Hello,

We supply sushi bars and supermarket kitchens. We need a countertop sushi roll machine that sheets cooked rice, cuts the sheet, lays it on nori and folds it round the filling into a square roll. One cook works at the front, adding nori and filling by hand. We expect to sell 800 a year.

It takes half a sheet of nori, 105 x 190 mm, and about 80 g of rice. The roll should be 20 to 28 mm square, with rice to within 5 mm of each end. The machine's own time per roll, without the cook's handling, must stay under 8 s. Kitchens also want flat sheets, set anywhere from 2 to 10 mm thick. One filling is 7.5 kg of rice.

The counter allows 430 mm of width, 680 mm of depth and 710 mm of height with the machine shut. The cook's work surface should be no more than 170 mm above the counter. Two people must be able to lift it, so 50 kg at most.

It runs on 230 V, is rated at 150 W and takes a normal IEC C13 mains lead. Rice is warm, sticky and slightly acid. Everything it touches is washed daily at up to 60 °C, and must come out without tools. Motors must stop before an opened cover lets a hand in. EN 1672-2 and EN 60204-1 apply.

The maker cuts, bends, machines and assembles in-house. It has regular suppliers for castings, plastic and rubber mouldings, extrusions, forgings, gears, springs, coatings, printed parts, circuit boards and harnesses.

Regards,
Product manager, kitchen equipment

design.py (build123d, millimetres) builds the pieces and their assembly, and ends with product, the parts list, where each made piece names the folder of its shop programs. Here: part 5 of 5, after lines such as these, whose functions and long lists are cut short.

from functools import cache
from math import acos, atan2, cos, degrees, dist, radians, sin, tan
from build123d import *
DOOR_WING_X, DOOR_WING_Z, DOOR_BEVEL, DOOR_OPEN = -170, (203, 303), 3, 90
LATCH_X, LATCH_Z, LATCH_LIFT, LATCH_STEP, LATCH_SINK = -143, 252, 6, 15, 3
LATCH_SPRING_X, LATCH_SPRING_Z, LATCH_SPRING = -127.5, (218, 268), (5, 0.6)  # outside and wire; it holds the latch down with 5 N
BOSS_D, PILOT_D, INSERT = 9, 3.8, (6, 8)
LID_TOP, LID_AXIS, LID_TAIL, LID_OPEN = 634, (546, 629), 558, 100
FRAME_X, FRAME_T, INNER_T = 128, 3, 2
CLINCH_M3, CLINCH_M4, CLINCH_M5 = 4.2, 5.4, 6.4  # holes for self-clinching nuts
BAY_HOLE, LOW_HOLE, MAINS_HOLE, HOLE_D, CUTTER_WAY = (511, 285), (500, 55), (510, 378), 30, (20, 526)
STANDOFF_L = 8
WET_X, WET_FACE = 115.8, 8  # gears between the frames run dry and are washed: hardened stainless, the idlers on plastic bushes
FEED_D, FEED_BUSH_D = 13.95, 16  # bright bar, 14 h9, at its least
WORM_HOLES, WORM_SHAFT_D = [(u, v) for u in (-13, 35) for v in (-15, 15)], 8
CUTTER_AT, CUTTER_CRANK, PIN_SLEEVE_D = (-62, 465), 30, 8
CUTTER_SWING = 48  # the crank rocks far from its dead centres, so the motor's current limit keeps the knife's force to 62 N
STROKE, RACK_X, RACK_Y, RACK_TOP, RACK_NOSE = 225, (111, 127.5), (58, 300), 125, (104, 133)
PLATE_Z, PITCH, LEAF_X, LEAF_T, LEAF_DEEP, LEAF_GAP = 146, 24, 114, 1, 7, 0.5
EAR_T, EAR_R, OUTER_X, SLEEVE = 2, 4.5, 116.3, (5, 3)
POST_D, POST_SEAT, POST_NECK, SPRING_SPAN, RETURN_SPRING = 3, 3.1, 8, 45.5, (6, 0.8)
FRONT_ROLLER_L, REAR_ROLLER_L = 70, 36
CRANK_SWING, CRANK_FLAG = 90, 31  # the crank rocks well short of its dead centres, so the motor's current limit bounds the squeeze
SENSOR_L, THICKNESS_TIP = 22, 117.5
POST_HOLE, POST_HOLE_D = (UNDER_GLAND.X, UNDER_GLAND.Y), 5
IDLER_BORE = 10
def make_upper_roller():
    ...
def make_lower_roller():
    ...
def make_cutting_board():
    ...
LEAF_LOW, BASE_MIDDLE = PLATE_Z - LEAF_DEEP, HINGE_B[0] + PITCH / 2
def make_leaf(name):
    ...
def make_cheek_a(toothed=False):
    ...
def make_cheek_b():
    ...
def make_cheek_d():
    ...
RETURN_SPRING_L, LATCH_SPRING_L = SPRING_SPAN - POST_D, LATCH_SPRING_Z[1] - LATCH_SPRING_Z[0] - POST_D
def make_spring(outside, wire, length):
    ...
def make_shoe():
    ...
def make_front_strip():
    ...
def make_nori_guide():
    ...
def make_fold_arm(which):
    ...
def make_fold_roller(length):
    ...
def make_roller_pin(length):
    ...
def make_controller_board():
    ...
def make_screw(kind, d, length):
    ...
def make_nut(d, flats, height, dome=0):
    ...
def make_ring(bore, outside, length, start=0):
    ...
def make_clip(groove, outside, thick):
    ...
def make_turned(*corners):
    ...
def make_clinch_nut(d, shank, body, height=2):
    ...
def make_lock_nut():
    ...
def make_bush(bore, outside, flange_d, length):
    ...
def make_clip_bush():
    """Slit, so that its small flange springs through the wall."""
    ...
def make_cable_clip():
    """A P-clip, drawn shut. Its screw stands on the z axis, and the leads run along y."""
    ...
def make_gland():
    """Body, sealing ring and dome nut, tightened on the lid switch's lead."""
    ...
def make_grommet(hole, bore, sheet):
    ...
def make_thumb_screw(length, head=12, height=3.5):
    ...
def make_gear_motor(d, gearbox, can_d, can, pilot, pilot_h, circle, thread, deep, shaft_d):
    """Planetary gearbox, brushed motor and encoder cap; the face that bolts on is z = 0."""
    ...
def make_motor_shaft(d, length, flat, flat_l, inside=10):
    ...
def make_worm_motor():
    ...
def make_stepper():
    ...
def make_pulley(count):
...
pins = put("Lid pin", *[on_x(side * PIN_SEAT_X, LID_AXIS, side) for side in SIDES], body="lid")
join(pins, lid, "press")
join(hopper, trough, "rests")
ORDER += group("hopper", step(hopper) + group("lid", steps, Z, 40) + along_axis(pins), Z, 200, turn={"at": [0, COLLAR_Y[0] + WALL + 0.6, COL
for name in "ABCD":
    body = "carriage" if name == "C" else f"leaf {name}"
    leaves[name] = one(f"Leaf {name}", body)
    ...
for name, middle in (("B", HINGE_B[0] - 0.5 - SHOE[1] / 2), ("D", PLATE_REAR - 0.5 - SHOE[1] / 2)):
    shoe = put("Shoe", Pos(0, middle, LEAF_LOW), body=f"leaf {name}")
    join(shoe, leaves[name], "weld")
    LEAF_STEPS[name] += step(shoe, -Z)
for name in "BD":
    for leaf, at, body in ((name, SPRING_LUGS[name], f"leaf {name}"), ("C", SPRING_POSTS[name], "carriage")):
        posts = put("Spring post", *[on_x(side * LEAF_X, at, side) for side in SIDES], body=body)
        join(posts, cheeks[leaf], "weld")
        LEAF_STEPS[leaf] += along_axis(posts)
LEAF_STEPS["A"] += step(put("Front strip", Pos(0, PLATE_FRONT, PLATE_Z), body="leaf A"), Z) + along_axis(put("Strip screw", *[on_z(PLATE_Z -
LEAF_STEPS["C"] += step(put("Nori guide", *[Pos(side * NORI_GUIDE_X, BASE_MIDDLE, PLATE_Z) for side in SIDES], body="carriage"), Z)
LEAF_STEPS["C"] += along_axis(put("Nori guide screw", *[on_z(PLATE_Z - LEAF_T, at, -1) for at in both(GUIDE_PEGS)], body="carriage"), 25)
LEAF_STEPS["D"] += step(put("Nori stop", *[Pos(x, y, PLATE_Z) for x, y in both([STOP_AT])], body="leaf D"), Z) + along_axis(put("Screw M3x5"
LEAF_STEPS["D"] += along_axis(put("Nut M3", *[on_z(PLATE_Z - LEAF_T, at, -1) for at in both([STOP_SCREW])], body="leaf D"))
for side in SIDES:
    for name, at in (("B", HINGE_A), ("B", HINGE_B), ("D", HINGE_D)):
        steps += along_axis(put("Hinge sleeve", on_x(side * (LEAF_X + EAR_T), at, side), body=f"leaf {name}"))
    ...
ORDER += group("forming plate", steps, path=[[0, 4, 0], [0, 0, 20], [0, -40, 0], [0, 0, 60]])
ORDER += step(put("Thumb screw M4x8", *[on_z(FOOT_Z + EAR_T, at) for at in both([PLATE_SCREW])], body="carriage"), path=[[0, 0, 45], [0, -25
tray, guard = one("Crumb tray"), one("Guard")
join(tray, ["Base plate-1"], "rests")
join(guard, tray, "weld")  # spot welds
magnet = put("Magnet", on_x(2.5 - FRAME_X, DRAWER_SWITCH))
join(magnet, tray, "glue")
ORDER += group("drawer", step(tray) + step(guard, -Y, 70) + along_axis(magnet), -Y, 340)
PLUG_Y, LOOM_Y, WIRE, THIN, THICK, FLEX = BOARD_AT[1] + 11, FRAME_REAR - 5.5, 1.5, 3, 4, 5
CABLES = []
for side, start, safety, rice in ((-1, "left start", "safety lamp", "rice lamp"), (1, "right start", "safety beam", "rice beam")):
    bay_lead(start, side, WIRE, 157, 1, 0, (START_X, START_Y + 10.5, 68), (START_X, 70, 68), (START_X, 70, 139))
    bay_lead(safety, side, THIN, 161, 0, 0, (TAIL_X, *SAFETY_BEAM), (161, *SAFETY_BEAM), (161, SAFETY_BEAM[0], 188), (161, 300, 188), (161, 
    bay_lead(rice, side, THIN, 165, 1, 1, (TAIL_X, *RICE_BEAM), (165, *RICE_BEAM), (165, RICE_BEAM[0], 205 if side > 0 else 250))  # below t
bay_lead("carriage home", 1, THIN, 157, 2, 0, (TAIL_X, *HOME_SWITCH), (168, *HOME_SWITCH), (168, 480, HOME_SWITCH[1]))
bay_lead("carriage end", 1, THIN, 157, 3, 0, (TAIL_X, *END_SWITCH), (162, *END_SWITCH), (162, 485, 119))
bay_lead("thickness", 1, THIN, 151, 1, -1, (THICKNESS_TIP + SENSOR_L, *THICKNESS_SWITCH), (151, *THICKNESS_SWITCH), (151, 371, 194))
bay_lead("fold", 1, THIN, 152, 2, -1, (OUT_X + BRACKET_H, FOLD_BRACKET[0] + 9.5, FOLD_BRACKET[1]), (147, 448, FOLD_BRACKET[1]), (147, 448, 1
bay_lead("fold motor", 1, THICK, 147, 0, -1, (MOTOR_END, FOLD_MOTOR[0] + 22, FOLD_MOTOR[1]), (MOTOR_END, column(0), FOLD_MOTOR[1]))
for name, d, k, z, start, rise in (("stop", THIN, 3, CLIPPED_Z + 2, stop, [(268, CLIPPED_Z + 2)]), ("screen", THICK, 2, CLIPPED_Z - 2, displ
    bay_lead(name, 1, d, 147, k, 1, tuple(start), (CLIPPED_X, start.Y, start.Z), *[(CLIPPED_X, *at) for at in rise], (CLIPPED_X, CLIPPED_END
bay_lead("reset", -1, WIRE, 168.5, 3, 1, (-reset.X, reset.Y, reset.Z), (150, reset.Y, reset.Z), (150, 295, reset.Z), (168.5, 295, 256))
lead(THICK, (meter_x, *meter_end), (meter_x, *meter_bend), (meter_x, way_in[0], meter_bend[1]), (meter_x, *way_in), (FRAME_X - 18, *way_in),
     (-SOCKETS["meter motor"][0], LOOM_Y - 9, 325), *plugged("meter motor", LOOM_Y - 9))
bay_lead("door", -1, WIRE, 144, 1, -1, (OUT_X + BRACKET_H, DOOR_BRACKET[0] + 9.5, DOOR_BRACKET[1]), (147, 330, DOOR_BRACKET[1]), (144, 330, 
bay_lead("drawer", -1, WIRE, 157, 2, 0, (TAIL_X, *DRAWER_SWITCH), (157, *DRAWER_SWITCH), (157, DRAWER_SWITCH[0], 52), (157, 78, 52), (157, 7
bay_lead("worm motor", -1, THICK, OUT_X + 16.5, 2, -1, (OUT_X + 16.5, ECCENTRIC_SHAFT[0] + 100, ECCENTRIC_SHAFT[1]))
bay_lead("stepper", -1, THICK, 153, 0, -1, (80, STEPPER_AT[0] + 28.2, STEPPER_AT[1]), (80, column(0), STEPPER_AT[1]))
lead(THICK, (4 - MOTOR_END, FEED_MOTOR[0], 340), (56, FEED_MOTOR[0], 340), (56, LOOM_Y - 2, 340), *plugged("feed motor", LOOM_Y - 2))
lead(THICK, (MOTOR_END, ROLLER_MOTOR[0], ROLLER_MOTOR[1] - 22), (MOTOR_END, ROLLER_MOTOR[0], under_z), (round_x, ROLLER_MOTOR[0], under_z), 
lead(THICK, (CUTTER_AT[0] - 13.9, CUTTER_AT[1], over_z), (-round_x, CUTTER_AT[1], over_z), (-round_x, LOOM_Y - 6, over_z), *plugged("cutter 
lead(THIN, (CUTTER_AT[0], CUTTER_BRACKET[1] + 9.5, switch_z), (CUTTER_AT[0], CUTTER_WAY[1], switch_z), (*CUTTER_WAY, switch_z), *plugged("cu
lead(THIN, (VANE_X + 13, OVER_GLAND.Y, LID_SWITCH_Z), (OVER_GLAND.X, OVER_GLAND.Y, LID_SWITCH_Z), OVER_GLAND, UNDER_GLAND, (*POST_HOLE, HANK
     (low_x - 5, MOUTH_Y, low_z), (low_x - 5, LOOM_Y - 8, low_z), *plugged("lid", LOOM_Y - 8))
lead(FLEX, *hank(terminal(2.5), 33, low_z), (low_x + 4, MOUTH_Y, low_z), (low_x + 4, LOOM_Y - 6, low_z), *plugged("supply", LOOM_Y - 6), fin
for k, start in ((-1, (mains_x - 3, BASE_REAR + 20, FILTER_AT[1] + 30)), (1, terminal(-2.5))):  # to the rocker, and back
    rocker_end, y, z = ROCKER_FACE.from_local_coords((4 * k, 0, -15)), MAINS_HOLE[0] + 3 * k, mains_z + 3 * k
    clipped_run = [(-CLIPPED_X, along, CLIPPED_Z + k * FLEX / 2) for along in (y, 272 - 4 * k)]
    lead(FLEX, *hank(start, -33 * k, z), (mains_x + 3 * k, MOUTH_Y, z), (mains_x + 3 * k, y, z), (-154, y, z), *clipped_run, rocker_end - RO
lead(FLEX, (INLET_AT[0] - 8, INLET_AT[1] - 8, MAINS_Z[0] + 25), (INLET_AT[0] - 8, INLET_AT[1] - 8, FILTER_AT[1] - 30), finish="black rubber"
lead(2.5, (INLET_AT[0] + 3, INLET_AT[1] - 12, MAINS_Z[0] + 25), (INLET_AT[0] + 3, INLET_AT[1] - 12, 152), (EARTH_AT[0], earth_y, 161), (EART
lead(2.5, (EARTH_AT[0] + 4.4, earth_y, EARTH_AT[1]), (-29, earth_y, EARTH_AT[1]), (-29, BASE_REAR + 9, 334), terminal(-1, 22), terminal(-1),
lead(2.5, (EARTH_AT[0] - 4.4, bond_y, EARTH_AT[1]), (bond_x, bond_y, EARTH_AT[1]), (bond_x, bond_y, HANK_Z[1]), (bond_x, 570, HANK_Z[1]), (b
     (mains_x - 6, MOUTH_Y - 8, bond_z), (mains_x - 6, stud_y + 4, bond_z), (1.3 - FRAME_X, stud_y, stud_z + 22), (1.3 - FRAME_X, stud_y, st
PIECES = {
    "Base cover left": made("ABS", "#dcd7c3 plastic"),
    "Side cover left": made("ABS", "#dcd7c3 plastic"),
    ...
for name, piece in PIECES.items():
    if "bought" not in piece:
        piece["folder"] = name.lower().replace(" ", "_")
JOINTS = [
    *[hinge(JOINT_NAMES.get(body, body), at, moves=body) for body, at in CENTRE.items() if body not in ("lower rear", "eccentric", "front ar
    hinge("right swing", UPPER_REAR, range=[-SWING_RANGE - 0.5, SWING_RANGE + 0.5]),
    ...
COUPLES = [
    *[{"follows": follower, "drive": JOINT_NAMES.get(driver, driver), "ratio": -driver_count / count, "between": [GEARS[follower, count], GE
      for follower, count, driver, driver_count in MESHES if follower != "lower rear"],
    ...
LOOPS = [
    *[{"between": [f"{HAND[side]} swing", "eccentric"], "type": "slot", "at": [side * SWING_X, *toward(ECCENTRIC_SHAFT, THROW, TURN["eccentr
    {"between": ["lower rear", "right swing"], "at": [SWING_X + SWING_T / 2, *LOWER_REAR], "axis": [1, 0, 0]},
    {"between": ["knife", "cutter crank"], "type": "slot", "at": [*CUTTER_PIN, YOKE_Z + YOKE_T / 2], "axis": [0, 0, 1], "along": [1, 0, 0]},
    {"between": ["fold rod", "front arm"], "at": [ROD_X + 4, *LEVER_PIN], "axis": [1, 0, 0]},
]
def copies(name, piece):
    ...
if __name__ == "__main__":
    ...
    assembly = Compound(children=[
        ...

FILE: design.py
        *copies("Upper roller", make_upper_roller()),  # Upper roller
        *copies("Lower roller", make_lower_roller()),  # Lower roller
        *copies("Cutting board", make_cutting_board()),  # Cutting board
        *copies("Leaf A", make_leaf("A")),  # Leaf A
        *copies("Leaf B", make_leaf("B")),  # Leaf B
        *copies("Leaf C", make_leaf("C")),  # Leaf C
        *copies("Leaf D", make_leaf("D")),  # Leaf D
        *copies("Cheek A", make_cheek_a()),  # Cheek A
        *copies("Cheek B", make_cheek_b()),  # Cheek B
        *copies("Cheek D", make_cheek_d()),  # Cheek D
        *copies("Shoe", make_shoe()),  # Shoe
        *copies("Sector cheek", make_cheek_a(toothed=True)),  # Sector cheek
        *copies("Front strip", make_front_strip()),  # Front strip
        *copies("Nori guide", make_nori_guide()),  # Nori guide
        *copies("Return spring", make_spring(*RETURN_SPRING, RETURN_SPRING_L)),  # Return spring
        *copies("Latch spring", make_spring(*LATCH_SPRING, LATCH_SPRING_L)),  # Latch spring
        *copies("Controller board", make_controller_board()),  # Controller board
        *copies("Front fold arm", make_fold_arm("front")),  # Front fold arm
        *copies("Front fold roller", make_fold_roller(FRONT_ROLLER_L)),  # Front fold roller
        *copies("Front roller pin", make_roller_pin(FRONT_ROLLER_L)),  # Front roller pin
        *copies("Rear fold arm", make_fold_arm("rear")),  # Rear fold arm
        *copies("Rear fold roller", make_fold_roller(REAR_ROLLER_L)),  # Rear fold roller
        *copies("Rear roller pin", make_roller_pin(REAR_ROLLER_L)),  # Rear roller pin
        *copies("Screw M3x5", make_screw("ISO7380", 3, 5)),  # Screw M3x5
        *copies("Screw M3x6", make_screw("ISO7380", 3, 6)),  # Screw M3x6
        *copies("Screw M3x8", make_screw("ISO7380", 3, 8)),  # Screw M3x8
        *copies("Housing screw", make_screw("ISO4762", 3, 8)),  # Housing screw
        *copies("Screw M5x16", make_screw("ISO4762", 5, 16)),  # Screw M5x16
        *copies("Screw M4x8", make_screw("ISO4762", 4, 8)),  # Screw M4x8
        *copies("Screw M5x8", make_screw("ISO4762", 5, 8)),  # Screw M5x8
        *copies("Screw M5x10", make_screw("ISO4762", 5, 10)),  # Screw M5x10
        *copies("Button screw M4x6", make_screw("ISO7380", 4, 6)),  # Button screw M4x6
        *copies("Button screw M4x8", make_screw("ISO7380", 4, 8)),  # Button screw M4x8
        *copies("Button screw M4x10", make_screw("ISO7380", 4, 10)),  # Button screw M4x10
        *copies("Earth stud", make_screw("ISO7380", 4, 16)),  # Earth stud
        *copies("Door screw", make_screw("ISO7045", 4, 10)),  # Door screw
        *copies("Strip screw", make_screw("ISO7045", 2, 5)),  # Strip screw
        *copies("Countersunk screw M4x8", make_screw("ISO10642", 4, 8)),  # Countersunk screw M4x8
        *copies("Countersunk screw M4x12", make_screw("ISO10642", 4, 12)),  # Countersunk screw M4x12
        *copies("Set screw M3", make_screw("ISO4026", 3, 4)),  # Set screw M3
        *copies("Set screw M4", make_screw("ISO4026", 4, 6)),  # Set screw M4
        *copies("Set screw M4x8", make_screw("ISO4026", 4, 8)),  # Set screw M4x8
        *copies("Set screw M5", make_screw("ISO4026", 5, 6)),  # Set screw M5
        *copies("Cover screw", make_screw("TAPPING", 4.8, 19)),  # Cover screw
        *copies("Shelf screw", make_screw("TAPPING", 4.8, 13)),  # Shelf screw
        *copies("Guide screw", make_screw("TAPPING", 3.5, 25)),  # Guide screw
        *copies("Tapping screw 2.9", make_screw("TAPPING", 2.9, 9.5)),  # Tapping screw 2.9
        *copies("Nori guide screw", make_screw("TAPPING", 2.9, 6.5)),  # Nori guide screw
        *copies("Holder screw", make_screw("TAPPING", 4.2, 13)),  # Holder screw
        *copies("Sensor nut", make_nut(8, 13, 4)),  # Sensor nut
        *copies("Foot nut", make_nut(8, 13, 6.8)),  # Foot nut
        *copies("Earth nut", make_nut(4, 7, 3.2)),  # Earth nut
        *copies("Dome nut", make_nut(3, 5.5, 2.4, 6)),  # Dome nut
        *copies("Clip 5", make_clip(5, 11, 0.7)),  # Clip 5
        *copies("Clip 6", make_clip(6, 12, 0.7)),  # Clip 6
        *copies("Clip 9", make_clip(9, 18.5, 1.1)),  # Clip 9
        *copies("Guide pin", make_ring(0, 4, 16)),  # Guide pin
        *copies("Crank pin", make_ring(0, 6, 16)),  # Crank pin
        *copies("Insert", make_ring(5, *INSERT, -INSERT[1])),  # Insert
        *copies("Standoff", make_ring(3, 4.2, STANDOFF_L)),  # Standoff
        *copies("Clinch nut M4", make_clinch_nut(4, CLINCH_M4, 7.9)),  # Clinch nut M4
        *copies("Clinch nut M5", make_clinch_nut(5, CLINCH_M5, 8.7)),  # Clinch nut M5
        *copies("Washer M3", make_ring(3.2, 7, 0.5)),  # Washer M3
        *copies("Spring washer", make_ring(4.1, 7.6, 0.9)),  # Spring washer
        *copies("Clinch nut M3", make_clinch_nut(3, CLINCH_M3, 6.3, 1.5)),  # Clinch nut M3
        *copies("Washer M5", make_ring(5.3, 10, 1)),  # Washer M5
        *copies("Lock nut M5", make_lock_nut()),  # Lock nut M5
        *copies("Nut M3", make_nut(3, 5.5, 2.4)),  # Nut M3
        *copies("Shelf insert", make_ring(4, 5, 6, -6)),  # Shelf insert
        *copies("Magnet", make_ring(0, 6, 3)),  # Magnet
        *copies("Bearing outer", make_ring(17.1, 28, 8)),  # Bearing outer
        *copies("Bearing inner", make_ring(12, 17.1, 8)),  # Bearing inner
        *copies("Gear motor", make_gear_motor(56, 61.5, 52, 92, 32, 4, 44, 5, 10, 12)),  # Gear motor
        *copies("Gear motor shaft", make_motor_shaft(12, 32, 11, 25)),  # Gear motor shaft
        *copies("Cutter motor", make_gear_motor(36, 33, 35.8, 57, 22, 2.5, 28, 3, 7, 8)),  # Cutter motor
        *copies("Cutter motor shaft", make_motor_shaft(8, 20, 7, 15)),  # Cutter motor shaft
        *copies("Worm motor", make_worm_motor()),  # Worm motor
        *copies("Worm motor shaft", make_motor_shaft(WORM_SHAFT_D, 15, 7, 12)),  # Worm motor shaft
        *copies("Meter motor", make_worm_motor()),  # Meter motor
        *copies("Meter motor shaft", make_motor_shaft(WORM_SHAFT_D, 15, 7, 12)),  # Meter motor shaft
        *copies("Stepper", make_stepper()),  # Stepper
        *copies("Stepper shaft", make_motor_shaft(8, 21, 7.5, 15)),  # Stepper shaft
        *copies("Pulley 20", make_pulley(20)),  # Pulley 20
        *copies("Pulley 60", make_pulley(60)),  # Pulley 60
        *copies("Belt", make_belt()),  # Belt
        *copies("Shaft seal", make_ring(12, 22, 7)),  # Shaft seal
        *copies("Shaft bush", make_bush(12, 14, 20, 5)),  # Shaft bush
        *copies("Feed bush", make_bush(14, FEED_BUSH_D, 22, 5)),  # Feed bush
        *copies("Clip bush", make_clip_bush()),  # Clip bush
        *copies("End bush", make_bush(10, 12, 18, 5)),  # End bush
        *copies("Idler bush", make_ring(8, IDLER_BORE, WET_FACE)),  # Idler bush
        *copies("Pin sleeve", make_ring(6, PIN_SLEEVE_D, 4)),  # Pin sleeve
        *copies("Hinge sleeve", make_ring(3.1, *SLEEVE)),  # Hinge sleeve
        *copies("Rod bush", make_bush(8.05, 10, 15, 7.5)),  # Rod bush
        *copies("Spring pin 3x20", make_ring(1.8, 3, 20, -10)),  # Spring pin 3x20
        *copies("Shoulder screw", make_turned((0, -8), (6, -8), (6, 0), (8, 0), (8, 8), (13, 8), (13, 13.5), (0, 13.5))),  # Shoulder screw
        *copies("Hinge screw", make_turned((0, -7), (3, -7), (3, 0), (4, 0), (4, 6), (7, 6), (7, 9), (0, 9))),  # Hinge screw
        *copies("Thumb screw M4x8", make_thumb_screw(8)),  # Thumb screw M4x8
        *copies("Knife screw", make_thumb_screw(10)),  # Knife screw
        *copies("Thumb screw M4x14", make_thumb_screw(14, 8, 8)),  # Thumb screw M4x14
        *copies("Thumb screw M4x35", make_thumb_screw(35, 10, 6)),  # Thumb screw M4x35
        *copies("End screw", make_thumb_screw(10, 16, 3)),  # End screw
        *copies("Latch sleeve", make_ring(3.2, 6, 2.4)),  # Latch sleeve
        *copies("Earth terminal", make_ring(4.3, 9, 1)),  # Earth terminal
        *copies("Foot", make_turned((0, -20), (25, -20, 2), (30, 0), (8, 0), (8, 20), (0, 20))),  # Foot
        *copies("Buffer", make_turned((0, -10), (10, -10), (10, 0), (4, 0), (4, -5.8), (0, -5.8))),  # Buffer
        *copies("Frame grommet", make_grommet(HOLE_D, 24, FRAME_T)),  # Frame grommet
        *copies("Rear grommet", make_grommet(HOLE_D, 24, INNER_T)),  # Rear grommet
        *copies("Lead grommet", make_grommet(12, 8, INNER_T)),  # Lead grommet
        *copies("Post grommet", make_grommet(POST_HOLE_D, THIN, 1.5)),  # Post grommet
        *copies("Gland", make_gland()),  # Gland
        *copies("Gland nut", make_nut(12.5, 18, 5)),  # Gland nut
        *copies("Cable clip", make_cable_clip()),  # Cable clip
        *copies("Proximity switch", make_ring(0, 8, SENSOR_L)),  # Proximity switch
        *copies("Hall switch", make_ring(0, 8, SENSOR_L)),  # Hall switch
        *copies("Lid switch", make_lid_switch()),  # Lid switch
        *copies("Guard switch", make_ring(0, 8, SENSOR_L)),  # Guard switch
        *copies("Beam lamp", make_ring(0, 8, SENSOR_L)),  # Beam lamp
        *copies("Safety receiver", make_ring(0, 8, SENSOR_L)),  # Safety receiver
        *copies("Rice receiver", make_ring(0, 8, SENSOR_L)),  # Rice receiver
        *copies("Stop button", make_turned((0, -44), (21, -44), (21, -16), (22, -16), (22, 0), (29.5, 0), (29.5, 9), (22, 9), (22, 15), (0, 15))),  # Stop button
        *copies("Stop button cap", make_turned((0, 15), (30, 15), (40, 19), (40, 27, 3), (20, 29), (0, 29))),  # Stop button cap
        *copies("Stop legend", make_ring(22.3, 60, 1)),  # Stop legend
        *copies("Start button", make_turned((0, -40), (21, -40), (21, -14), (22, -14), (22, 0), (26, 0), (26, 4), (20, 4), (20, 7), (0, 7))),  # Start button
        *copies("Start button cap", make_turned((0, 7), (31, 7), (31, 15, 1.5), (16, 16), (0, 16))),  # Start button cap
        *copies("Reset button", make_turned((0, -28), (15, -28), (15, -12), (16, -12), (16, 0), (20, 0), (19, 6), (0, 6))),  # Reset button
        *copies("Reset button cap", make_turned((0, 6), (14, 6), (14, 10, 1.5), (0, 10))),  # Reset button cap
        *copies("Button nut 22", make_ring(22, 28, 5)),  # Button nut 22
        *copies("Button nut 16", make_ring(16, 20, 4)),  # Button nut 16
        *copies("Screen", make_screen()),  # Screen
        *copies("Screen glass", make_block(*SCREEN_GLASS, 3.5, 4.5)),  # Screen glass
        *copies("Power switch", make_rocker_case()),  # Power switch
        *copies("Power switch rocker", make_rocker()),  # Power switch rocker
        *copies("Power supply", make_supply()),  # Power supply
        *copies("Mains filter", make_filter()),  # Mains filter
        *copies("Mains inlet", make_inlet()),  # Mains inlet
    ])

    product = {
        "name": "Sushi roll machine",
        "yearly": 800,
        "pieces": PIECES,
        "bodies": BODIES,
        "joins": JOINS,
        "joints": JOINTS,
        "couples": COUPLES,
        "loops": LOOPS,
        "followers": [{"joint": "leaf B", "between": ["Shoe-1", "Front fold roller-1"], "toward": -1}, {"joint": "leaf D", "between": ["Shoe-2", "Rear fold roller-1"], "toward": -1}],
        "springs": SPRINGS,
        "stops": [
            {"joint": "carriage", "at": 0, "between": ["Rack left-1", "Buffer-1"]},
            {"joint": "carriage", "at": STROKE, "between": ["Rack left-1", "Buffer-2"]},
            *[{"joint": "latch", "at": at, "between": [f"Latch sleeve-{k + 1}", "Door-1"]} for k, at in enumerate((0, LATCH_LIFT))],
            {"joint": "leaf B", "at": 0, "between": ["Spring post-1", "Base cheek left-1"]},
            {"joint": "leaf D", "at": 0, "between": ["Spring post-5", "Base cheek left-1"]},
            {"joint": "door", "at": DOOR_OPEN, "between": ["Door-1", "Hinge bracket-1"]},
            {"joint": "lid", "at": 0, "between": ["Lid-1", "Hopper-1"]},
            {"joint": "lid", "at": LID_OPEN, "between": ["Lid plate-1", "Hopper-1"]},
        ],

        "drives": [
            {"joint": "feed", "by": BUILT["feed motor"], "rated": 10, "peak": 10.8, "speed": 160},
            {"joint": "metering", "by": BUILT["meter"], "rated": 2.1, "peak": 4, "speed": 118},
            {"joint": "rollers", "by": BUILT["roller motor"], "rated": 5.5, "peak": 5.6, "speed": 253},  # at the lower pair, which turns 1.9 times as fast as its idlers
            {"joint": "thickness", "by": BUILT["worm"], "rated": 3.5, "peak": 7, "speed": 48},
            {"joint": "cutter", "by": BUILT["cutter"], "rated": 0.9, "peak": 1.7, "speed": 1200},
            {"joint": "carriage", "by": BUILT["stepper"], "rated": 70, "peak": 100, "speed": 160},
            {"joint": "fold", "by": BUILT["fold crank"], "rated": 3, "peak": 3.1, "speed": 180},  # at its current limit: under 140 N on a leaf
        ],
        "tools": [{"on": "Leaf C-1", "at": [0, BASE_MIDDLE, PLATE_Z], "payload_kg": 0.4}],
        "carries": [{"on": ["Lower hopper-1"], "newtons": 75}],
        "cables": CABLES,
        "order": ORDER,
        "show": [
            {"move": {"carriage": STROKE - 4, "feed": -210, "thickness": 11}, "seconds": 1.4},  # a sheet 5 thick
            {"move": {"rollers": -76, "metering": 39, "feed": -258, "thickness": 11}, "seconds": 0.36, "steady": True},  # the carriage waits while the sheet's edge comes down 32 from the knife
            {"move": {"carriage": STROKE - 52, "rollers": -191, "metering": 98, "feed": -330, "thickness": 11}, "seconds": 0.54, "steady": True},  # 185 wide and 80 long: 80 g
            {"move": {"cutter": CUTTER_SWING}, "seconds": 0.2},
            {"move": {"cutter": 0}, "seconds": 0.2},
            {"move": {"carriage": 0}, "seconds": 1},
            {"move": {"fold": CRANK_SWING}, "seconds": 1.1},
            {"move": {"fold": CRANK_SWING}, "seconds": 0.4},
            {"move": {"fold": 0}, "seconds": 1.1},
        ],
        "spec": {"size": [None, 613, 640], "grams": 41500, "volts": 230, "watts": 150},
    }
